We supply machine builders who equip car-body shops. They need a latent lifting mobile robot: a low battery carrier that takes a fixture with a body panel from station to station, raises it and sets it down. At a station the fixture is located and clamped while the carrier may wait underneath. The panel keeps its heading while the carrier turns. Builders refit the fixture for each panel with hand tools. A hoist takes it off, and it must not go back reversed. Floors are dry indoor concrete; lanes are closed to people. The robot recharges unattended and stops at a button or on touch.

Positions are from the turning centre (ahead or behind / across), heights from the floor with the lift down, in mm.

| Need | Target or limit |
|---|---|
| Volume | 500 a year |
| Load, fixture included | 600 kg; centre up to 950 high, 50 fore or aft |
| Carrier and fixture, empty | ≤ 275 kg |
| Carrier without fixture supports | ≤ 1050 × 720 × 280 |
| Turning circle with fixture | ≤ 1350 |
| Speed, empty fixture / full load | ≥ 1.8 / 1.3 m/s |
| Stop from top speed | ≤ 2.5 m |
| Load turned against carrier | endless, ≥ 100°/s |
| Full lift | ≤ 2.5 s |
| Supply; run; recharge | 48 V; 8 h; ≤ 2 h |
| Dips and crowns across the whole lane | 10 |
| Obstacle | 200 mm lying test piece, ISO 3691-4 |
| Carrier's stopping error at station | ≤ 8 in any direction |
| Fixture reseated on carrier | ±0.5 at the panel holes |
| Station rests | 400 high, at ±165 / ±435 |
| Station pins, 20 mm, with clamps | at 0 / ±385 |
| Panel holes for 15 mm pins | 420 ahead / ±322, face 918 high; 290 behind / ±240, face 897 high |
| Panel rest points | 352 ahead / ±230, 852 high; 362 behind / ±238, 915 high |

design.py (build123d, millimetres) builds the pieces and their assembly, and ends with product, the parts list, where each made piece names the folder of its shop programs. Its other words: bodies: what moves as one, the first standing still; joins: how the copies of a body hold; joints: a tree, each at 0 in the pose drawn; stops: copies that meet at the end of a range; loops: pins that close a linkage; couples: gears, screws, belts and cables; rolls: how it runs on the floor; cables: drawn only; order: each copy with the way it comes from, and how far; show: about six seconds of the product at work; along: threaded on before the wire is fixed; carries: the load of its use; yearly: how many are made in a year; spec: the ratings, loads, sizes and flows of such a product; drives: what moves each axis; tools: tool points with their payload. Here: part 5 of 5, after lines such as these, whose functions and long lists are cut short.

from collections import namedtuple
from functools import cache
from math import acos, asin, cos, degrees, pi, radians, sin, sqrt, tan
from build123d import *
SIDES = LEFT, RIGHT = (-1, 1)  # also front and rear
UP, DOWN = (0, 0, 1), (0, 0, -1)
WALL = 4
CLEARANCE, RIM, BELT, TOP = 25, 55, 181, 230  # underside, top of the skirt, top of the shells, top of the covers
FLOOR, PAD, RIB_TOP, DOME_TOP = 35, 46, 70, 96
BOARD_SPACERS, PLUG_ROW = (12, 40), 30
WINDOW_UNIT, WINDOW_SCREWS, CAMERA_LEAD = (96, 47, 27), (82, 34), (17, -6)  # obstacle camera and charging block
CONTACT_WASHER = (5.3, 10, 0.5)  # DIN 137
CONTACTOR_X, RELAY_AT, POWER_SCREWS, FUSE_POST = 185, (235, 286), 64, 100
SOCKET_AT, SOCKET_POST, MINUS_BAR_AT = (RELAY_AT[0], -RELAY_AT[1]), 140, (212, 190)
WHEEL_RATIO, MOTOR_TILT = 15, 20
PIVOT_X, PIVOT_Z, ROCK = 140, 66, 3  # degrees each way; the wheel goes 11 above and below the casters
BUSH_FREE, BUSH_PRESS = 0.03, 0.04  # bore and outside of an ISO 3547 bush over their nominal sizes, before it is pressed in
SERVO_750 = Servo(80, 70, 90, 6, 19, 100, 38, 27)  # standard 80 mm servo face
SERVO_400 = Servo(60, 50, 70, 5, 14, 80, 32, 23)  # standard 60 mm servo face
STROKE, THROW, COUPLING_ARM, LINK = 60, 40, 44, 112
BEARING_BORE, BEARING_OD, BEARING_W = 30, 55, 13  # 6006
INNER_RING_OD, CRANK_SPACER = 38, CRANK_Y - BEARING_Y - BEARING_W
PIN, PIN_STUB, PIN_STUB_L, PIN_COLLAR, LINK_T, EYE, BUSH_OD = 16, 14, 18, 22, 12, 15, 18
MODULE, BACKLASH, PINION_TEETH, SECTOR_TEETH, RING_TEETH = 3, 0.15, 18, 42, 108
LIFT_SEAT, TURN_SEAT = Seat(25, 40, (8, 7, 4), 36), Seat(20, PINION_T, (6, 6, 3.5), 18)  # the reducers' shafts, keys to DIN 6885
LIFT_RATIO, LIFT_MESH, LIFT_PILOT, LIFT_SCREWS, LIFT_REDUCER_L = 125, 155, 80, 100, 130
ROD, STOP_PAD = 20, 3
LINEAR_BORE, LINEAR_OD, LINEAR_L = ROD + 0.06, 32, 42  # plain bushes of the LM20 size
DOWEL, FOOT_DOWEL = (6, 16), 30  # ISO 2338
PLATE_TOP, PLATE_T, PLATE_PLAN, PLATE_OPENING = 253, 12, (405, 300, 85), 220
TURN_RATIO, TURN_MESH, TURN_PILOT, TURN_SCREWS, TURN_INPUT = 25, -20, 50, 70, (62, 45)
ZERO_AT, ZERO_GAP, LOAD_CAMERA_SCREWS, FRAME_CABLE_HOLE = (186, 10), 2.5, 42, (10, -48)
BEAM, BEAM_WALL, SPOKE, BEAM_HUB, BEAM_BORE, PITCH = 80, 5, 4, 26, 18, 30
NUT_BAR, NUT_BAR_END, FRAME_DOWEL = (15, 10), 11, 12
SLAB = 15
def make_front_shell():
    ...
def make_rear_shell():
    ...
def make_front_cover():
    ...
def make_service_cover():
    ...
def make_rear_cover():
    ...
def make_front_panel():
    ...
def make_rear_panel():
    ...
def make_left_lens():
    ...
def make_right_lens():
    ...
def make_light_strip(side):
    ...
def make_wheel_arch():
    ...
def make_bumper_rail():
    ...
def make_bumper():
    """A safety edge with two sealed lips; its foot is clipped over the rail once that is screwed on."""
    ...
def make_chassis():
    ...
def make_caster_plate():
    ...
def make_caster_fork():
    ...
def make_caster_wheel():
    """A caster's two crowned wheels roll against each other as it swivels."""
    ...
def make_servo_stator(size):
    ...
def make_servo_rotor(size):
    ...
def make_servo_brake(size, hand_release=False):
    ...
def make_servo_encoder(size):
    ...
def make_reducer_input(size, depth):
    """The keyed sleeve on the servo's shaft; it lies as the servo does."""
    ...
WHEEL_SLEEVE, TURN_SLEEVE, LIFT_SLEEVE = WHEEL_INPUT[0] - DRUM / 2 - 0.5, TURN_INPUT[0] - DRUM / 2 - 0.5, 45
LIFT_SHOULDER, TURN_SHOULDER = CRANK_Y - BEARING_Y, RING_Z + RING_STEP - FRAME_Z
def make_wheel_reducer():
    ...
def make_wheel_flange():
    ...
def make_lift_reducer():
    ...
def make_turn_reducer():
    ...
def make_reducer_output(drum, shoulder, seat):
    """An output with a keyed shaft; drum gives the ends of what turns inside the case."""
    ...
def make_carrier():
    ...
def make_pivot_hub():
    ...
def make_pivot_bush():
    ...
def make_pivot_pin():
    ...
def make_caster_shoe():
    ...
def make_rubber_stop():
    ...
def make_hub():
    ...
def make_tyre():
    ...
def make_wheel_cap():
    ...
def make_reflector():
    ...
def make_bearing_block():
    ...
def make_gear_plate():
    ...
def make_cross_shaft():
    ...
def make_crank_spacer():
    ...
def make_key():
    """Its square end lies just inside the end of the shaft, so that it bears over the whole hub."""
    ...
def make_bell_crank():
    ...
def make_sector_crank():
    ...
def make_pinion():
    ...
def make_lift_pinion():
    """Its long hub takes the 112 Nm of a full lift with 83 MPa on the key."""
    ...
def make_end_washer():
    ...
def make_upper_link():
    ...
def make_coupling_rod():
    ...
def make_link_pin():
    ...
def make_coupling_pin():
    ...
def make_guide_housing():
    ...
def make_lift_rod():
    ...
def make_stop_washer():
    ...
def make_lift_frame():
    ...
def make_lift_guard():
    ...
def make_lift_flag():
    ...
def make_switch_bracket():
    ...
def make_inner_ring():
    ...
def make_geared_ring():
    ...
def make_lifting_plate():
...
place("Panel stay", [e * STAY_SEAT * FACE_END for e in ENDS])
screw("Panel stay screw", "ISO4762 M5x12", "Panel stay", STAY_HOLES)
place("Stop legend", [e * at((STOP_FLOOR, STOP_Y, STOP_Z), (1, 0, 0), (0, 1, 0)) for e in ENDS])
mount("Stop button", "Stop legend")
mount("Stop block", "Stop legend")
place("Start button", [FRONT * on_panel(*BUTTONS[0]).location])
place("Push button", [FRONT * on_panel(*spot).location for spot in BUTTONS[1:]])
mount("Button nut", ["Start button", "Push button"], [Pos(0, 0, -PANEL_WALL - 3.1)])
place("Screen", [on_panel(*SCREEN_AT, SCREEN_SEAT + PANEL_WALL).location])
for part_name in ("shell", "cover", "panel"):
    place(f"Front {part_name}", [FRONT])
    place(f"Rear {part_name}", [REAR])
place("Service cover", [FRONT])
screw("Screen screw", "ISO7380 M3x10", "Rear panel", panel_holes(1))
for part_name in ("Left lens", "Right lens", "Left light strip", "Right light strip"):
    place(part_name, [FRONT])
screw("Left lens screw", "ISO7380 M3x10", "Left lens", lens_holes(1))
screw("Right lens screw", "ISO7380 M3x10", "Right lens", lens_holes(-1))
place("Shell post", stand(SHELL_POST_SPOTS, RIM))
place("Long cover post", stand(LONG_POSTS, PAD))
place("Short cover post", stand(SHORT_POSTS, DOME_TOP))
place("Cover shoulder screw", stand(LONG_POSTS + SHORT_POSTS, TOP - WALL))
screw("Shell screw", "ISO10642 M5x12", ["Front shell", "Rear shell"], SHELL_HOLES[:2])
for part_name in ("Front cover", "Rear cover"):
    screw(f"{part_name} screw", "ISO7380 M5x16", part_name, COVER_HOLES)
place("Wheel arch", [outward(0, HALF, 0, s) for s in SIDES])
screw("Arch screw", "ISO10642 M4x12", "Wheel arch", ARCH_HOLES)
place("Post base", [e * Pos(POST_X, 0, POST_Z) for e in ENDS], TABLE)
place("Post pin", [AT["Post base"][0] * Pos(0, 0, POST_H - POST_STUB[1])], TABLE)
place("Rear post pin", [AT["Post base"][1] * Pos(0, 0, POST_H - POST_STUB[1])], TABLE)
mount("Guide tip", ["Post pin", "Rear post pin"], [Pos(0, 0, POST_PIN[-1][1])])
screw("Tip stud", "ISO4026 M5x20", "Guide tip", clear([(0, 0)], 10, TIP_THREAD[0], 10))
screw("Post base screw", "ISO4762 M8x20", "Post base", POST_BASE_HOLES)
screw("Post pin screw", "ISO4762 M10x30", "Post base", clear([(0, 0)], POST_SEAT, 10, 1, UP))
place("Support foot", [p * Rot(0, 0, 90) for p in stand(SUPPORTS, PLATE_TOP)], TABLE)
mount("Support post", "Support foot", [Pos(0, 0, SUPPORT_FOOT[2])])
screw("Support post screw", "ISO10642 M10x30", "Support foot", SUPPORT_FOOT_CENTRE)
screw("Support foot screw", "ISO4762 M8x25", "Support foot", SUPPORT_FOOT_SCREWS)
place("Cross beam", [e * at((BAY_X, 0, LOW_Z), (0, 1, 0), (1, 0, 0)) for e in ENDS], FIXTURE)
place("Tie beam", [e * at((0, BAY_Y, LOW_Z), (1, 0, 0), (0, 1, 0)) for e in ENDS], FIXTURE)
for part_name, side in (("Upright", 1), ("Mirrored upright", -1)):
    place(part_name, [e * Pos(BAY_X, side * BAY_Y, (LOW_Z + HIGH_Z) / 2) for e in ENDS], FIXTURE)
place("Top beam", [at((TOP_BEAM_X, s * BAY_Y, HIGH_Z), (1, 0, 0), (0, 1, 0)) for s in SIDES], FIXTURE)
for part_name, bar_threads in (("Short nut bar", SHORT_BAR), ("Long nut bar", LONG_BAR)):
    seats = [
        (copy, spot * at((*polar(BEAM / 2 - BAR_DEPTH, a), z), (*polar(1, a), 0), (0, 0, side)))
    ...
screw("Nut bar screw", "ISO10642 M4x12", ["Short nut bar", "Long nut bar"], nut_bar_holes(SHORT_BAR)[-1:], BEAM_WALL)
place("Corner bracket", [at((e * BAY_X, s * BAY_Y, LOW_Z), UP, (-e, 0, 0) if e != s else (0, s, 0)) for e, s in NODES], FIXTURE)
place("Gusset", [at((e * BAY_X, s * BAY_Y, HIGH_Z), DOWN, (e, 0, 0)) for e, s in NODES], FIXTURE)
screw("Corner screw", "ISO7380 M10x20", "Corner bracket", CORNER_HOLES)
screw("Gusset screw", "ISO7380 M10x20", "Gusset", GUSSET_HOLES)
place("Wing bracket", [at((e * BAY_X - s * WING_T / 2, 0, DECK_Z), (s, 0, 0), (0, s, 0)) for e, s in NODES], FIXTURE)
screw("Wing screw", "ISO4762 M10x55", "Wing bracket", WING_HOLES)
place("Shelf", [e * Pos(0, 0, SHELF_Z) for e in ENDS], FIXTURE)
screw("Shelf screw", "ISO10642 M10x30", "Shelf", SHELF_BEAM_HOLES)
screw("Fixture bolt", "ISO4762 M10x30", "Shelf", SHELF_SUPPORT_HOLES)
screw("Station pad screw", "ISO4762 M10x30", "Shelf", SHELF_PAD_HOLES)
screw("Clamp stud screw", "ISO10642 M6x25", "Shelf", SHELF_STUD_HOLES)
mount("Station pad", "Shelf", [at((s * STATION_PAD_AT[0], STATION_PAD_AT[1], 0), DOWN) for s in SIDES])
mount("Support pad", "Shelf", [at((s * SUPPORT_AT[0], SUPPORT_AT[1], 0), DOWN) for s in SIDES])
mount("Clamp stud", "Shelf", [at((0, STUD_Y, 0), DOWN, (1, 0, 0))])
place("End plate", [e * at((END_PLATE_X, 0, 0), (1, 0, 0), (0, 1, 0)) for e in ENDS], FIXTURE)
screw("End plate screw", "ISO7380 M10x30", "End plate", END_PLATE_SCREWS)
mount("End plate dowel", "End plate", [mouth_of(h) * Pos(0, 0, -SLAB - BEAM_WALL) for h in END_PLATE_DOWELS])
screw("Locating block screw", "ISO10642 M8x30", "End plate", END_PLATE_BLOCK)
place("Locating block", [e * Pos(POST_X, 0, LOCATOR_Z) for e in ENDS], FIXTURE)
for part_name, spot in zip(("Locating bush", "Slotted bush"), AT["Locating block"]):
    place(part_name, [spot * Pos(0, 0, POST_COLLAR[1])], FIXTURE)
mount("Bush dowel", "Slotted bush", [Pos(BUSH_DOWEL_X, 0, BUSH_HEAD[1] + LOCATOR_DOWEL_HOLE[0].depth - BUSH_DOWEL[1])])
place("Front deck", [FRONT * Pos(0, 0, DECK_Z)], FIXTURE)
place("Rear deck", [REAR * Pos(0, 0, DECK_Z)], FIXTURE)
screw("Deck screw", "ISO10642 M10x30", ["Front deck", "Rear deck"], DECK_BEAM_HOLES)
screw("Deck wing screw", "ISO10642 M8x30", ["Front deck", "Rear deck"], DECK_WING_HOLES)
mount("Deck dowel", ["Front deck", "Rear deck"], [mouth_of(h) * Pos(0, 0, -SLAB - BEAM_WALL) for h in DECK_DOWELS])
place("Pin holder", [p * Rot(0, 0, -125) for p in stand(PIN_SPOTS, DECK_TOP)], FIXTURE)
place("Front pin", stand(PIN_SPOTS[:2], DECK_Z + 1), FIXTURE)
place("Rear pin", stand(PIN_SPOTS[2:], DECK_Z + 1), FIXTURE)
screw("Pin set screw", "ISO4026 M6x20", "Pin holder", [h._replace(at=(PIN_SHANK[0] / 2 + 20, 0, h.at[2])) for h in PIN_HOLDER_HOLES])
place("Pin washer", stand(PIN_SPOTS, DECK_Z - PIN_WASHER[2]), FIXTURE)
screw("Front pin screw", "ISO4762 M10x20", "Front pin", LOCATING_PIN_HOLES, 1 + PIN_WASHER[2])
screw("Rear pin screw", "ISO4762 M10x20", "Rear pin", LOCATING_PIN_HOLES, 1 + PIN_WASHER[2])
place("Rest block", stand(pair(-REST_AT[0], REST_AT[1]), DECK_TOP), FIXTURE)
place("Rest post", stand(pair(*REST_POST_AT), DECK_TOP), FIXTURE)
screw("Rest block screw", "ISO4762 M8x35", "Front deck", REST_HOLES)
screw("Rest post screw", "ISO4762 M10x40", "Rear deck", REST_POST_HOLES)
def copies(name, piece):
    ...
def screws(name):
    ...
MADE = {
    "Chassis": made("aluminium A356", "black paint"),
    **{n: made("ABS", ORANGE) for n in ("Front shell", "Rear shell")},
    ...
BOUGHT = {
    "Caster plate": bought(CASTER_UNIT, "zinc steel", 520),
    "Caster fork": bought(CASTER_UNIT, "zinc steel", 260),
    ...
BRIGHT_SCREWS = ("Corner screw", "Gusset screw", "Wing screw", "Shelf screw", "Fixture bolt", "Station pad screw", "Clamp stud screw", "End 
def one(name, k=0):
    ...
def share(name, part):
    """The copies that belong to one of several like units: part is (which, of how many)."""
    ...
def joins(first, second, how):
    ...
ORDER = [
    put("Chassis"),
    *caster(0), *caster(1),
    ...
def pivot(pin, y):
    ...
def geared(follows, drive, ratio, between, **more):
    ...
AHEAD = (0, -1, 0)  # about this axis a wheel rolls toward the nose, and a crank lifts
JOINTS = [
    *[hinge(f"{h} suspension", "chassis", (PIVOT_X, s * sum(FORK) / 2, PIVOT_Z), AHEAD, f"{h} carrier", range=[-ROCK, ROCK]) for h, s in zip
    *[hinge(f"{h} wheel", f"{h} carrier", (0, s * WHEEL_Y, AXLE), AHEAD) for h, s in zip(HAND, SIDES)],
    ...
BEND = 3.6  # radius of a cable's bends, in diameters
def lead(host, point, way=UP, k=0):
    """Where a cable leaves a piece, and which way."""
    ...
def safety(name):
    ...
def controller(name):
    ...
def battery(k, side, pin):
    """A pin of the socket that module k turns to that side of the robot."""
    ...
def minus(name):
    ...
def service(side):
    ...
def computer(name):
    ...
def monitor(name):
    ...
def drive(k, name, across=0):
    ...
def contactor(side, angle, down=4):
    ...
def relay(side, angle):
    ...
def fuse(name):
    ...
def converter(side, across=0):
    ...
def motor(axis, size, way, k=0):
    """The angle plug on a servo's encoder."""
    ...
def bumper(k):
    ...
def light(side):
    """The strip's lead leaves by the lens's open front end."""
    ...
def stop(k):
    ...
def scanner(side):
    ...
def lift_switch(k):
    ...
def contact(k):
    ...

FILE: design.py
def cable(d, finish, start, end, straights, corners=(), carried=0):
    """Runs straight from both leads and round the corners; so many corners are clipped to the body on which it starts."""
    line = [start.at, start.at + start.way * straights[0], *map(Vector, corners), end.at + end.way * straights[1], end.at]
    through = [(start.body, start.at, start.way)]
    for k, (before, corner, after) in enumerate(zip(line, line[1:], line[2:])):
        u, v = (corner - before).normalized(), (after - corner).normalized()
        half = radians(u.get_angle(v)) / 2
        if half > 0.02:
            body, reach = start.body if k < carried else end.body, BEND * d * tan(half)
            middle = corner + (v - u).normalized() * BEND * d * (1 / cos(half) - 1)
            through += [(body, corner - u * reach, u), (body, middle, (u + v).normalized()), (body, corner + v * reach, v)]
    through.append((end.body, end.at, -end.way))
    return {"d": d, "finish": finish, "through": [[body, [round(c, 2) for c in p], [round(c, 4) for c in way]] for body, p, way in through]}


PLUS, MINUS, MOTOR, SIGNAL, SAFE = "red rubber", "black rubber", "orange rubber", "grey rubber", "yellow rubber"
# Rails: 48 V from two 24 V modules in series, 1.28 kWh, whose own switches are shut only while the start button is in, but always
#        let charge in; their main switches lie under the rear cover. Drives, converter and service socket return to the minus bar.
#        A 60 A fuse and the contactor feed the two servo drives on 6 mm2; a 5 A fuse feeds the converter on 1 mm2.
#        24 V from the converter, 6 A, to the safety board (5 A fuse), and by the link to the controller board (3.3 V, 0.5 of 1 A)
#        and the computer, which feeds cameras and screen.
#        58.4 V, 20 A from the charging contacts through the charge relay and a 30 A fuse. The contacts are dead unless the robot
#        stands on the dock's floor code and no stop is pressed.
#        A flat battery is charged at the service socket, which joins that fuse on the battery's side of the relay and needs no 24 V.
# Left servo drive: left wheel (20 A, limit 28 A) and lift (11 A, limit 18 A). Right one: right wheel and turntable (11 A, limit 23 A).
#        One hybrid cable to each servo holds its three phases, its 24 V brake and its encoder; the drive switches the brake.
#        CAN is one line from drive to drive, where it is terminated, with the controller board on a stub of 0.2 m.
# Safety controller, wired on the safety board: both stop buttons, both bumpers, the scanner's fields and the drives' direction monitors on
#        two channels each, the contactor's mirror contact, the controller's heartbeat, and a reset that counts when its button is let go.
#        It has the drives brake on a ramp, then drops their two torque-off channels, which shuts the brakes; a stop button or a bumper
#        drops contactor and charge relay too. The brake release button frees the wheels only; without power, their hand releases do.
# Travel: 2 m/s with the fixture empty, 1.5 m/s and 0.5 m/s2 loaded. Every stop takes a ramp of 1 m/s2. At 746 kg the current limit
#        gives 1.27 m/s2 at most and the spring brakes 1.02, so that nothing can lift the front casters.
#        The scanner's field is 2.6 m long: 2.2 m to stop from 2 m/s after 0.1 s (1.3 m loaded), 0.1 m for the deck's overhang and 0.3 m
#        to spare. It takes its short field only while both drives report less than 0.3 m/s. It is an obstacle sensor with no safety
#        rating, so the robot's lanes are closed to people.
#        In reverse, which serves only for the last 0.1 m to the dock, the limit is 0.04 m/s: the stop takes 4.8 of the bumper's 6 mm.
# Computer: scanner, three cameras and screen on Ethernet, the battery on a CAN of its own, both antennas, the controller on RS-485.
# Controller board: the drives' CAN, lift and zero switches, lights, charge relay and speaker.
# What runs along the robot passes the lift's linkage in two ducts, power on the right and signals on the left.
# The cables' ties to ribs and brackets are left out
CABLES = [
    # 48 V
    cable(7, PLUS, battery(0, LEFT, "power"), battery(1, LEFT, "power"), (27, 27)),  # the modules in series
    cable(7, PLUS, battery(0, RIGHT, "power"), fuse("battery"), (40, 30)),  # battery to fuse
    cable(7, MINUS, battery(1, RIGHT, "power"), minus("battery"), (55, 45)),  # battery to minus bar
    cable(7, PLUS, fuse("main"), contactor(-1, -50), (26, 39),  # fuse to contactor
          [(185, 278, 48), (183, 140, 50)]),
    cable(5, PLUS, contactor(1, 90), drive(0, "supply", -5), (7, 18),  # contactor to left drive
          [(127, 50, 83), (70, 45, 51), (-172, 45, 51), (-227, 48, 72), (-227, -192, 110)]),
    cable(5, MINUS, minus("left drive"), drive(0, "supply", 5), (29, 25),  # minus to left drive
          [(144, 71, 78), (66, 49, 57), (-151, 48, 57), (-210, 47, 103), (-209, -164, 108)]),
    cable(5, PLUS, contactor(1, 30), drive(1, "supply", 5), (18, 20),  # contactor to right drive
          [(76, 55, 54), (-264, 55, 54), (-298, 91, 104)]),
    cable(5, MINUS, minus("right drive"), drive(1, "supply", -5), (21, 31),  # minus to right drive
          [(138, 63, 71), (69, 61, 53), (-241, 61, 52), (-285, 64, 120), (-284, 167, 147)]),
    cable(2.5, PLUS, fuse("branch"), converter(1, 6), (10, 10),  # fuse to converter
          [(192, 270, 52), (188, 130, 60), (160, 63, 74), (68, 51, 65), (-25, 51, 65)]),
    cable(2.5, MINUS, minus("converter"), converter(1, -6), (11, 6),  # minus to converter
          [(170, 73, 86), (113, 61, 75), (60, 53, 60), (-23, 53, 60)]),
    cable(5, MINUS, contact(0), battery(1, RIGHT, "charge"), (23, 22),  # charge minus
          [(418, 160, 135)]),
    cable(5, PLUS, contact(1), relay(-1, -45), (7, 12),  # charge plus to the relay
          [(400, 30, 94), (422, 125, 74), (412, 195, 72), (392, 240, 72), (345, 274, 77)]),
    cable(5, PLUS, lead("Charge relay", (POWER_STUDS / 2, 0, RELAY_H + BOOT[1])), fuse("charge"), (10, 10)),  # charge relay to fuse
    cable(5, PLUS, service(-1), fuse("service"), (60, 20),  # service socket to the charge fuse
          [(200, -272, 48), (212, -90, 60), (212, 60, 55), (194, 140, 44), (198, 270, 46)]),
    cable(5, MINUS, service(1), minus("service"), (60, 28),  # service socket to minus bar
          [(210, -272, 48), (217, -90, 64), (211, 74, 64)]),
    # Servos
    cable(8, MOTOR, motor("Wheel", SERVO_750, (0, -1, 0)), drive(0, "wheel"), (46, 24),  # left wheel
          [(110, -261, 165), (0, -222, 200)], carried=2),
    cable(8, MOTOR, motor("Wheel", SERVO_750, (0, -1, 0), 1), drive(1, "wheel"), (46, 44),  # right wheel
          [(110, 261, 165), (0, 222, 200)], carried=2),
    cable(7, MOTOR, motor("Lift", SERVO_400, (1, 0, 0)), drive(0, "axis"), (24, 15)),  # lift
    cable(7, MOTOR, motor("Turn", SERVO_400, (-1, 0, 0)), drive(1, "axis"), (6, 26),  # turntable, with a rolling loop for the lift
          [(248, 156, 130), (248, 156, 77), (176, 140, 69), (142, 78, 93), (83, 62, 70), (60, 61, 60), (-149, 61, 60), (-285, 54, 93), (-286, 108, 115)], carried=2),
    # 24 V and the stop circuit
    cable(5, SIGNAL, converter(-1), safety("supply"), (4, 27)),  # converter to safety board
    cable(6, SAFE, monitor("inputs"), safety("inputs"), (25, 22),  # safety controller's inputs
          [(-240, 185, 128)]),
    cable(6, SAFE, monitor("outputs"), safety("outputs"), (23, 23),  # safety controller's supply and outputs
          [(-267, 188, 139)]),
    cable(4, SAFE, lead("Contactor", (-24, 12, 28), (-1, 0, 0)), safety("contactor"), (10, 15),  # contactor coil and mirror contact
          [(143, -49, 72), (83, -45, 51), (-230, -45, 51), (-262, -53, 69), (-310, 3, 117)]),
    cable(3, SAFE, lead("Charge relay", (-12, -14, 8), (0, -1, 0)), safety("charge relay"), (4, 21),  # charge relay coil
          [(205, 237, 42), (190, 225, 40), (175, 140, 42), (171, 60, 72), (143, -38, 76), (122, -50, 52), (-267, -51, 52)]),
    cable(5, SAFE, drive(0, "signal"), safety("left drive"), (18, 31)),  # left drive: torque off, halt and CAN
    cable(5, SAFE, drive(1, "signal"), safety("right drive"), (18, 20)),  # right drive: torque off, halt and CAN
    cable(4, SAFE, scanner(-1), safety("scanner"), (28, 7)),  # scanner's supply and field outputs
    cable(4, SAFE, stop(0), safety("front stop"), (32, 16)),  # front stop button
    cable(4, SAFE, stop(1), safety("rear stop"), (21, 15),  # rear stop button
          [(394, 150, 100), (397, 112, 39), (370, 20, 38), (215, -40, 38), (160, -45, 83), (77, -55, 53), (-230, -55, 53), (-305, -32, 117)]),
    cable(3.5, SAFE, bumper(0), safety("front bumper"), (17, 24)),  # front bumper
    cable(3.5, SAFE, bumper(1), safety("rear bumper"), (19, 14),  # rear bumper
          [(427, 60, 39), (370, -48, 38), (222, -48, 38), (160, -53, 77), (84, -60, 54), (-231, -60, 52), (-303, -38, 115)]),
    cable(3.5, SIGNAL, lead("Start button", (-3.5, 0, -26), DOWN), safety("start"), (9, 8),  # start button
          [(-373, 67, 118)]),
    cable(3, SIGNAL, battery(0, LEFT, "wake"), lead("Start button", (3.5, 0, -26), DOWN), (12, 6),  # start button to the battery's on-off input
          [(215, -154, 100), (180, -80, 80), (141, -60, 75), (70, -65, 51), (-230, -65, 51), (-297, -41, 76), (-335, 27, 76)]),
    cable(3, SIGNAL, lead("Push button", (0, 0, -26), DOWN), safety("reset"), (18, 11)),  # reset button
    cable(3, SIGNAL, lead("Push button", (0, 0, -26), DOWN, 1), safety("brake release"), (9, 21)),  # brake release button
    cable(3, SIGNAL, light(1), safety("left light"), (8, 15),  # left light strip
          [(-401, -208, 84)]),
    cable(3, SIGNAL, light(-1), safety("right light"), (8, 42),  # right light strip
          [(-410, 185, 76), (-413, 110, 95)]),
    cable(4, SIGNAL, safety("link"), controller("link"), (21, 7),  # link between the boards
          [(-424, -32, 112)]),
    cable(4, SIGNAL, controller("computer"), computer("controller"), (11, 18),  # computer's supply and RS-485
          [(-237, -187, 120)]),
    # Sensors
    cable(4, SIGNAL, scanner(1), computer("scanner"), (7, 39),  # scanner
          [(-208, -167, 182)]),
    cable(4, SIGNAL, lead("Obstacle camera", (*CAMERA_LEAD, 0), DOWN), computer("obstacle camera"), (7, 15),  # obstacle camera
          [(-265, -182, 132)]),
    cable(4, SIGNAL, lead("Floor camera", (-19, 0, 48), (-1, 0, 0)), computer("floor camera"), (29, 19),  # floor camera
          [(-73, -50, 62), (-218, -50, 62), (-218, -172, 115)]),
    cable(4, SIGNAL, lead("Load camera", (FRAME_CABLE_HOLE[0], -22, 18), (0, -1, 0)), computer("load camera"), (26, 18),  # load camera, with a rolling loop
          [(10, -48, 150), (54, -48, 150), (54, -48, 100), (28, -55, 63), (-188, -55, 63), (-213, -82, 82), (-213, -200, 115)], carried=3),
    cable(3, SIGNAL, lead("Zero switch", (0, 8, 10), (0, 1, 0)), controller("zero"), (34, 13),  # zero switch, with a rolling loop
          [(187, 52, 168), (186, 155, 167), (190, 152, 142), (232, 158, 142), (231, 161, 93), (182, 143, 98), (88, -45, 62), (70, -56, 58), (-210, -56, 57), (-251, -57, 72)], carried=5),
    cable(3, SIGNAL, lift_switch(0), controller("lift down"), (36, 13),  # lift down switch
          [(-18, -46, 57), (-210, -46, 57), (-269, -46, 67)]),
    cable(3, SIGNAL, lift_switch(1), controller("lift up"), (31, 12),  # lift up switch
          [(14, -51, 57), (-210, -51, 57), (-257, -43, 72)]),
    cable(3.5, SIGNAL, battery(0, RIGHT, "CAN"), battery(1, RIGHT, "CAN"), (14, 14)),  # CAN and on-off from module to module
    cable(3.5, SIGNAL, battery(0, LEFT, "CAN"), computer("battery"), (15, 14),  # battery CAN
          [(212, -157, 90), (150, -66, 80), (70, -62, 57), (-185, -62, 57), (-214, -64, 69), (-215, -203, 107), (-163, -212, 131)]),
    cable(4, SIGNAL, lead("Screen", (0, 12, -14), DOWN), computer("screen"), (15, 17),  # screen
          [(393, -150, 90), (396, -112, 39), (375, -56, 38), (220, -56, 38), (160, -54, 82), (60, -60, 62), (-166, -60, 62), (-220, -80, 91), (-223, -192, 119)]),
    cable(3, SIGNAL, lead("Speaker", (-16, 0, 22), (-1, 0, 0)), controller("speaker"), (4, 12)),  # speaker
    cable(2, MINUS, lead("Antenna", (9, 0, 7), (1, 0, 0)), computer("left antenna"), (7, 12)),  # left antenna
    cable(2, MINUS, lead("Antenna", (0, -9, 7), (0, -1, 0), 1), computer("right antenna"), (113, 8),  # right antenna
          [(-274, -179, 124)]),
]

if __name__ == "__main__":
    assembly = Compound(children=[
        AT["Chassis"][0] * make_chassis(),  # Chassis-1
        *copies("Caster plate", make_caster_plate()),  # Caster plate
        *copies("Caster fork", make_caster_fork()),  # Caster fork
        *copies("Caster wheel", make_caster_wheel()),  # Caster wheel
        *screws("Caster screw"),  # Caster screw
        *copies("Bumper rail", make_bumper_rail()),  # Bumper rail
        *copies("Bumper", make_bumper()),  # Bumper
        *screws("Bumper screw"),  # Bumper screw
        *copies("Carrier", make_carrier()),  # Carrier
        *copies("Pivot hub", make_pivot_hub()),  # Pivot hub
        *copies("Pivot bush", make_pivot_bush()),  # Pivot bush
        *screws("Pivot hub screw"),  # Pivot hub screw
        *copies("Pivot pin", make_pivot_pin()),  # Pivot pin

        *screws("Pivot set screw"),  # Pivot set screw
        *copies("Caster shoe", make_caster_shoe()),  # Caster shoe
        *copies("Shoe dowel", make_dowel(*DOWEL)),  # Shoe dowel
        *screws("Shoe screw"),  # Shoe screw
        *screws("Wheel reducer screw"),  # Wheel reducer screw
        *copies("Wheel reducer", make_wheel_reducer()),  # Wheel reducer
        *copies("Wheel motor", make_servo_stator(SERVO_750)),  # Wheel motor
        *copies("Wheel brake", make_servo_brake(SERVO_750, hand_release=True)),  # Wheel brake
        *copies("Wheel encoder", make_servo_encoder(SERVO_750)),  # Wheel encoder
        *copies("Wheel rotor", make_servo_rotor(SERVO_750)),  # Wheel rotor
        *copies("Wheel reducer input", make_reducer_input(SERVO_750, WHEEL_SLEEVE)),  # Wheel reducer input
        *screws("Wheel motor screw"),  # Wheel motor screw
        *copies("Wheel flange", make_wheel_flange()),  # Wheel flange
        *copies("Hub", make_hub()),  # Hub
        *copies("Tyre", make_tyre()),  # Tyre
        *copies("Wheel cap", make_wheel_cap()),  # Wheel cap
        *copies("Reflector", make_reflector()),  # Reflector
        *screws("Hub screw"),  # Hub screw
        *screws("Wheel cap screw"),  # Wheel cap screw
        *copies("Rubber stop", make_rubber_stop()),  # Rubber stop
        *copies("Cross shaft", make_cross_shaft()),  # Cross shaft
        *copies("Key", make_key()),  # Key
        *copies("Bearing inner ring", make_sleeve(BEARING_BORE, INNER_RING_OD, BEARING_W)),  # Bearing inner ring
        *copies("Bearing outer ring", make_sleeve(INNER_RING_OD + 0.1, BEARING_OD, BEARING_W)),  # Bearing outer ring
        *copies("Crank spacer", make_crank_spacer()),  # Crank spacer
        *copies("Block dowel", make_dowel(*DOWEL)),  # Block dowel
        AT["Gear plate"][0] * make_gear_plate(),  # Gear plate-1
        *copies("Bearing block", make_bearing_block()),  # Bearing block
        *screws("Bearing block screw"),  # Bearing block screw
        *screws("Gear plate screw"),  # Gear plate screw
        AT["Sector crank"][0] * make_sector_crank(),  # Sector crank-1
        *copies("Bell crank", make_bell_crank()),  # Bell crank
        AT["Lift reducer"][0] * make_lift_reducer(),  # Lift reducer-1
        AT["Lift output"][0] * make_reducer_output((LIFT_SLEEVE - LIFT_REDUCER_L + 0.5, 3), LIFT_SHOULDER, LIFT_SEAT),  # Lift output-1
        *screws("Lift reducer screw"),  # Lift reducer screw
        AT["Turn reducer"][0] * make_turn_reducer(),  # Turn reducer-1
        AT["Turn output"][0] * make_reducer_output((-65.9, -14.1), TURN_SHOULDER, TURN_SEAT),  # Turn output-1
        AT["Lift motor"][0] * make_servo_stator(SERVO_400),  # Lift motor-1
        AT["Lift brake"][0] * make_servo_brake(SERVO_400),  # Lift brake-1
        AT["Lift encoder"][0] * make_servo_encoder(SERVO_400),  # Lift encoder-1
        AT["Lift rotor"][0] * make_servo_rotor(SERVO_400),  # Lift rotor-1
        AT["Lift reducer input"][0] * make_reducer_input(SERVO_400, LIFT_SLEEVE),  # Lift reducer input-1
        *screws("Lift motor screw"),  # Lift motor screw
        AT["Turn motor"][0] * make_servo_stator(SERVO_400),  # Turn motor-1
        AT["Turn brake"][0] * make_servo_brake(SERVO_400),  # Turn brake-1
        AT["Turn encoder"][0] * make_servo_encoder(SERVO_400),  # Turn encoder-1
        AT["Turn rotor"][0] * make_servo_rotor(SERVO_400),  # Turn rotor-1
        AT["Turn reducer input"][0] * make_reducer_input(SERVO_400, TURN_SLEEVE),  # Turn reducer input-1
        *screws("Turn motor screw"),  # Turn motor screw
        AT["Lift pinion"][0] * make_lift_pinion(),  # Lift pinion-1
        AT["Pinion"][0] * make_pinion(),  # Pinion-1
        *copies("End washer", make_end_washer()),  # End washer
        *screws("End screw"),  # End screw
        *copies("Link pin", make_link_pin()),  # Link pin
        *copies("Coupling pin", make_coupling_pin()),  # Coupling pin
        *copies("Upper link", make_upper_link()),  # Upper link
        *copies("Coupling rod", make_coupling_rod()),  # Coupling rod
        *copies("Link bush", make_sleeve(PIN + BUSH_FREE, BUSH_OD + BUSH_PRESS, LINK_T)),  # Link bush
        *copies("Coupling bush", make_sleeve(PIN + BUSH_FREE, BUSH_OD + BUSH_PRESS, LINK_T)),  # Coupling bush
        *copies("Link clip", make_clip()),  # Link clip
        *copies("Coupling clip", make_clip()),  # Coupling clip
        *copies("Guide housing", make_guide_housing()),  # Guide housing
        *screws("Guide housing screw"),  # Guide housing screw
        *copies("Lift bearing", make_sleeve(LINEAR_BORE, LINEAR_OD, LINEAR_L)),  # Lift bearing
        *copies("Bearing circlip", make_circlip()),  # Bearing circlip
        *copies("Rest pad", make_sleeve(33, 47, STOP_PAD)),  # Rest pad
        AT["Lift frame"][0] * make_lift_frame(),  # Lift frame-1
        *copies("Lift rod", make_lift_rod()),  # Lift rod
        *screws("Lift rod screw"),  # Lift rod screw
        *screws("Turn reducer screw"),  # Turn reducer screw
        *copies("Stop washer", make_stop_washer()),  # Stop washer
        *screws("Stop washer screw"),  # Stop washer screw
        AT["Lift guard"][0] * make_lift_guard(),  # Lift guard-1
        *screws("Lift guard screw"),  # Lift guard screw
        AT["Lift flag"][0] * make_lift_flag(),  # Lift flag-1
        *screws("Lift flag screw"),  # Lift flag screw
        AT["Switch bracket"][0] * make_switch_bracket(),  # Switch bracket-1
        *screws("Switch bracket screw"),  # Switch bracket screw
        *copies("Lift switch", make_lift_switch()),  # Lift switch
        *copies("Lift switch nut", make_nut(12, 17, 4)),  # Lift switch nut
        AT["Inner ring"][0] * make_inner_ring(),  # Inner ring-1
        AT["Geared ring"][0] * make_geared_ring(),  # Geared ring-1
        *screws("Inner ring screw"),  # Inner ring screw
        AT["Centre cover"][0] * make_centre_cover(),  # Centre cover-1
        *screws("Centre cover screw"),  # Centre cover screw
        AT["Lifting plate"][0] * make_lifting_plate(),  # Lifting plate-1
        *screws("Plate screw"),  # Plate screw
        *screws("Zero target"),  # Zero target
        *copies("Battery", make_battery()),  # Battery
        *screws("Battery screw"),  # Battery screw
        AT["Computer"][0] * make_control_unit(COMPUTER_SOCKETS),  # Computer-1
        AT["Safety controller"][0] * make_control_unit(MONITOR_SOCKETS),  # Safety controller-1
        *screws("Control unit screw"),  # Control unit screw
        *copies("Cable duct", make_cable_duct()),  # Cable duct
        *screws("Duct screw"),  # Duct screw
        *copies("Servo drive", make_servo_drive()),  # Servo drive
        AT["Converter"][0] * make_converter(),  # Converter-1
        AT["Contactor"][0] * make_contactor(44, CONTACTOR_H),  # Contactor-1
        AT["Charge relay"][0] * make_contactor(28, RELAY_H),  # Charge relay-1
        *copies("Fuse post", make_spacer(5, FUSE_POST)),  # Fuse post
        AT["Fuse holder"][0] * make_fuse_holder(),  # Fuse holder-1
        *copies("Socket post", make_spacer(5, SOCKET_POST)),  # Socket post
        AT["Service socket"][0] * make_service_socket(),  # Service socket-1
        AT["Minus bar"][0] * make_minus_bar(),  # Minus bar-1
        AT["Floor camera"][0] * make_floor_camera(),  # Floor camera-1
        AT["Speaker"][0] * make_speaker(),  # Speaker-1
        AT["Load camera"][0] * make_load_camera(),  # Load camera-1
        AT["Zero switch"][0] * make_zero_switch(),  # Zero switch-1
        *screws("Servo drive screw"),  # Servo drive screw
        *screws("Converter screw"),  # Converter screw
        *screws("Floor camera screw"),  # Floor camera screw
        *screws("Load camera screw"),  # Load camera screw
        *screws("Speaker screw"),  # Speaker screw
        *screws("Zero switch screw"),  # Zero switch screw
        *screws("Power screw"),  # Power screw
        *copies("Low board spacer", make_spacer(3, BOARD_SPACERS[0])),  # Low board spacer
        AT["Safety board"][0] * make_safety_board(),  # Safety board-1
        *copies("High board spacer", make_spacer(3, BOARD_SPACERS[1])),  # High board spacer
        AT["Controller board"][0] * make_controller_board(),  # Controller board-1
        *screws("Board screw"),  # Board screw
        *copies("Antenna", make_antenna()),  # Antenna
        *copies("End bracket", make_end_bracket()),  # End bracket
        *screws("End bracket screw"),  # End bracket screw
        *screws("Panel screw"),  # Panel screw
        *screws("Window unit screw"),  # Window unit screw
        AT["Obstacle camera"][0] * make_obstacle_camera(),  # Obstacle camera-1
        AT["Charging block"][0] * make_charging_block(),  # Charging block-1
        *copies("Charging contact", make_charging_contact()),  # Charging contact
        *copies("Contact clip", make_clip(*STEM_CLIP)),  # Contact clip
        *copies("Contact lug", make_contact_lug()),  # Contact lug
        *copies("Contact washer", make_sleeve(*CONTACT_WASHER)),  # Contact washer
        *screws("Contact screw"),  # Contact screw
        AT["Scanner bracket"][0] * make_scanner_bracket(),  # Scanner bracket-1
        AT["Scanner"][0] * make_scanner(),  # Scanner-1
        *screws("Scanner screw"),  # Scanner screw
        *screws("Scanner bracket screw"),  # Scanner bracket screw
        *copies("Clinch nut", make_clinch_nut()),  # Clinch nut
        AT["Grommet"][0] * make_grommet(),  # Grommet-1
        *copies("Stop bracket", make_stop_bracket()),  # Stop bracket
        *screws("Stop bracket screw"),  # Stop bracket screw
        *copies("Panel stay", make_panel_stay()),  # Panel stay
        *screws("Panel stay screw"),  # Panel stay screw
        *copies("Stop legend", make_sleeve(22.2, 46, 1)),  # Stop legend
        *copies("Stop button", make_stop_button()),  # Stop button
        *copies("Stop block", make_stop_block()),  # Stop block
        AT["Start button"][0] * make_push_button(),  # Start button-1
        *copies("Push button", make_push_button()),  # Push button
        *copies("Button nut", make_nut(16, 19, 3)),  # Button nut
        AT["Screen"][0] * make_screen(),  # Screen-1
        AT["Front shell"][0] * make_front_shell(),  # Front shell-1
        AT["Rear shell"][0] * make_rear_shell(),  # Rear shell-1
        AT["Front cover"][0] * make_front_cover(),  # Front cover-1
        AT["Service cover"][0] * make_service_cover(),  # Service cover-1
        AT["Rear cover"][0] * make_rear_cover(),  # Rear cover-1
        AT["Front panel"][0] * make_front_panel(),  # Front panel-1
        AT["Rear panel"][0] * make_rear_panel(),  # Rear panel-1
        *screws("Screen screw"),  # Screen screw
        AT["Left lens"][0] * make_left_lens(),  # Left lens-1
        AT["Right lens"][0] * make_right_lens(),  # Right lens-1
        AT["Left light strip"][0] * make_light_strip(1),  # Left light strip-1
        AT["Right light strip"][0] * make_light_strip(-1),  # Right light strip-1
        *screws("Left lens screw"),  # Left lens screw
        *screws("Right lens screw"),  # Right lens screw
        *copies("Shell post", make_spacer(5, BELT - WALL - RIM)),  # Shell post
        *copies("Long cover post", make_spacer(5, TOP - WALL - PAD)),  # Long cover post
        *copies("Short cover post", make_spacer(5, TOP - WALL - DOME_TOP)),  # Short cover post
        *copies("Cover shoulder screw", make_shoulder_screw()),  # Cover shoulder screw
        *screws("Shell screw"),  # Shell screw
        *screws("Front cover screw"),  # Front cover screw
        *screws("Rear cover screw"),  # Rear cover screw
        *copies("Wheel arch", make_wheel_arch()),  # Wheel arch
        *screws("Arch screw"),  # Arch screw
        *copies("Post base", make_post_base()),  # Post base
        AT["Post pin"][0] * make_post_pin(),  # Post pin-1
        AT["Rear post pin"][0] * make_rear_post_pin(),  # Rear post pin-1
        *copies("Guide tip", make_guide_tip()),  # Guide tip
        *screws("Tip stud"),  # Tip stud
        *screws("Post base screw"),  # Post base screw
        *screws("Post pin screw"),  # Post pin screw
        *copies("Support foot", make_support_foot()),  # Support foot
        *copies("Support post", make_support_post()),  # Support post
        *screws("Support post screw"),  # Support post screw
        *screws("Support foot screw"),  # Support foot screw
        *copies("Cross beam", make_cross_beam()),  # Cross beam
        *copies("Tie beam", make_tie_beam()),  # Tie beam
        *copies("Upright", make_upright()),  # Upright
        *copies("Mirrored upright", make_mirrored_upright()),  # Mirrored upright
        *copies("Top beam", make_top_beam()),  # Top beam
        *copies("Short nut bar", make_short_nut_bar()),  # Short nut bar
        *copies("Long nut bar", make_long_nut_bar()),  # Long nut bar
        *screws("Nut bar screw"),  # Nut bar screw
        *copies("Corner bracket", make_corner_bracket()),  # Corner bracket
        *copies("Gusset", make_gusset()),  # Gusset
        *screws("Corner screw"),  # Corner screw
        *screws("Gusset screw"),  # Gusset screw
        *copies("Wing bracket", make_wing_bracket()),  # Wing bracket
        *screws("Wing screw"),  # Wing screw
        *copies("Shelf", make_shelf()),  # Shelf
        *screws("Shelf screw"),  # Shelf screw
        *screws("Fixture bolt"),  # Fixture bolt
        *screws("Station pad screw"),  # Station pad screw
        *screws("Clamp stud screw"),  # Clamp stud screw
        *copies("Station pad", make_station_pad()),  # Station pad
        *copies("Support pad", make_support_pad()),  # Support pad
        *copies("Clamp stud", make_clamp_stud()),  # Clamp stud
        *copies("End plate", make_end_plate()),  # End plate
        *screws("End plate screw"),  # End plate screw
        *copies("End plate dowel", make_dowel(FRAME_DOWEL, SLAB + BEAM_WALL, PULLING_THREAD)),  # End plate dowel
        *screws("Locating block screw"),  # Locating block screw
        *copies("Locating block", make_locating_block()),  # Locating block
        AT["Locating bush"][0] * make_locating_bush(),  # Locating bush-1
        AT["Slotted bush"][0] * make_slotted_bush(),  # Slotted bush-1
        AT["Bush dowel"][0] * make_dowel(*BUSH_DOWEL),  # Bush dowel-1
        AT["Front deck"][0] * make_front_deck(),  # Front deck-1
        AT["Rear deck"][0] * make_rear_deck(),  # Rear deck-1
        *screws("Deck screw"),  # Deck screw
        *screws("Deck wing screw"),  # Deck wing screw
        *copies("Deck dowel", make_dowel(FRAME_DOWEL, SLAB + BEAM_WALL, PULLING_THREAD)),  # Deck dowel
        *copies("Pin holder", make_pin_holder()),  # Pin holder
        *copies("Front pin", make_front_pin()),  # Front pin
        *copies("Rear pin", make_rear_pin()),  # Rear pin
        *screws("Pin set screw"),  # Pin set screw
        *copies("Pin washer", make_sleeve(*PIN_WASHER)),  # Pin washer
        *screws("Front pin screw"),  # Front pin screw
        *screws("Rear pin screw"),  # Rear pin screw
        *copies("Rest block", make_rest_block()),  # Rest block
        *copies("Rest post", make_rest_post()),  # Rest post
        *screws("Rest block screw"),  # Rest block screw
        *screws("Rest post screw"),  # Rest post screw
    ])

product = {
    "name": "Latent lifting mobile robot with fixture",
    "yearly": 500,
    "pieces": {
        **{n: {"folder": n.lower().replace(" ", "_"), **about} for n, about in MADE.items()},
        **BOUGHT,
        **{n: {"bought": size, "finish": "zinc steel" if n in BRIGHT_SCREWS else "blackened steel"} for n, size in STANDARD.items()},
    },
    "bodies": {body: [c for c in BODY if BODY[c] == body] for body in dict.fromkeys(BODY.values())},
    "joins": [
        *joins("Tyre", "Hub", "overmould"), *joins("Reflector", "Wheel cap", "glue"), *joins("Rest pad", "Guide housing", "glue"),
        *joins("Left light strip", "Left lens", "glue"), *joins("Right light strip", "Right lens", "glue"),
        *joins("Bearing circlip", "Guide housing", "snap"), *joins("Grommet", "Scanner bracket", "snap"), *joins("Bumper", "Bumper rail", "snap"),
        *[[nut, "End bracket-1", "press"] for nut in every("Clinch nut")],
        *joins("Bearing inner ring", "Cross shaft", "press"), *joins("Pivot bush", "Pivot hub", "press"),
        *joins("Link bush", "Upper link", "press"), *joins("Coupling bush", "Coupling rod", "press"),
        *[[one(pin, k), crank, "press"] for pin in ("Link pin", "Coupling pin") for k, crank in enumerate(["Bell crank-1", "Sector crank-1", "Bell crank-2", "Bell crank-3"])],
        *[[pin, "Lift frame-1", "press"] for pin in share("Link pin", (1, 2))],
        *joins("Link clip", "Link pin", "snap"), *joins("Coupling clip", "Coupling pin", "snap"),
        *joins("Contact clip", "Charging contact", "snap"), *joins("Block dowel", "Chassis", "press"), *joins("Shoe dowel", "Caster shoe", "press"),
        *joins("End plate dowel", "End plate", "press"), *[[pin, f"{END[k].title()} deck-1", "press"] for k in range(2) for pin in share("Deck dowel", (k, 2))],
        ["Locating bush-1", "Locating block-1", "press"], *[[copy, "Locating block-2", "press"] for copy in ("Slotted bush-1", "Bush dowel-1")],
    ],
    "joints": JOINTS,

    "loops": [
        *[{"between": [n, "lift frame"], "at": pivot(pin, LINK_Y), "axis": AHEAD} for n, pin in zip(LINKS, TOP_PINS)],
        *[{"between": [n, CRANKS[1]], "at": pivot(pin, COUPLER_Y), "axis": AHEAD} for n, pin in zip(COUPLERS, COUPLING_PINS[2:])],
    ],
    "couples": [
        *[geared(f"{h} rotor", f"{h} wheel", WHEEL_RATIO, [one("Wheel reducer input", k), one("Wheel flange", k)], unit=True) for k, h in enumerate(HAND)],
        geared("lift pinion", "front cranks", -SECTOR_TEETH / PINION_TEETH, ["Lift pinion-1", "Sector crank-1"]),
        geared("lift rotor", "lift pinion", -LIFT_RATIO, ["Lift reducer input-1", "Lift output-1"], unit=True),
        geared("turn pinion", "turntable", -RING_TEETH / PINION_TEETH, ["Pinion-1", "Geared ring-1"]),
        geared("turn rotor", "turn pinion", TURN_RATIO, ["Turn reducer input-1", "Turn output-1"], unit=True),
    ],
    "stops": [
        {"joint": "lift", "at": 0, "between": ["Lift frame-1", "Rest pad-1"]},
        {"joint": "lift", "at": STROKE, "between": ["Stop washer-1", "Guide housing-1"]},
        *[{"joint": f"{h} suspension", "at": -e * ROCK, "between": [one("Carrier", k), one("Rubber stop", 2 * j + k)]} for j, e in enumerate(SIDES) for k, h in enumerate(HAND)],
        {"joint": "fixture", "at": 0, "between": ["Support pad-4", "Support post-4"]},
    ],
    "rolls": {"along": [-1, 0, 0], "wheels": [[n, one("Tyre", k)] for k, n in enumerate(WHEELS)] + [[n, one("Caster wheel", k)] for k, (n, _, _) in enumerate(TWIN_WHEELS)]},
    # Wheel: 2.39 Nm x 15 x 0.92. Lift: 1.27 Nm x 125 x 0.88 x 42/18 x 0.96 on a 40 mm throw. Turntable: 1.27 Nm x 25 x 0.9 x 6 x 0.96.
    # Speeds are those at 3000 rpm, and peaks the reducers' 90, 225 and 60 Nm. The servo drives limit lift and turntable to these, and each wheel to 45 Nm.
    "drives": [
        *[{"joint": f"{h} wheel", "by": [one("Wheel motor", k), one("Wheel rotor", k)], "rated": 33, "peak": 90, "speed": 1200, "brake": True} for k, h in enumerate(HAND)],
        {"joint": "lift", "by": ["Lift motor-1", "Lift rotor-1"], "rated": 7700, "peak": 12600, "speed": 28, "brake": True},
        {"joint": "turntable", "by": ["Turn motor-1", "Turn rotor-1"], "rated": 165, "peak": 345, "speed": 120, "brake": True},
    ],
    "tools": [{"on": "Lifting plate-1", "at": [0, 0, PLATE_TOP], "payload_kg": 600}],
    "carries": [{"on": ["Lifting plate-1"], "newtons": 5900}],
    "cables": CABLES,
    "order": ORDER,
    "show": [
        {"move": {"roll": 500}, "seconds": 1.5},
        {"move": {"lift": STROKE}, "seconds": 2},
        {"move": {"turntable": 180}, "seconds": 2},
        {"move": {"roll": 0, "turntable": 360}, "seconds": 2},
        {"move": {"lift": 0}, "seconds": 1.5},
    ],
    "spec": {"grams": 135000 + 101000, "volts": 48, "run_hours": 8},
}
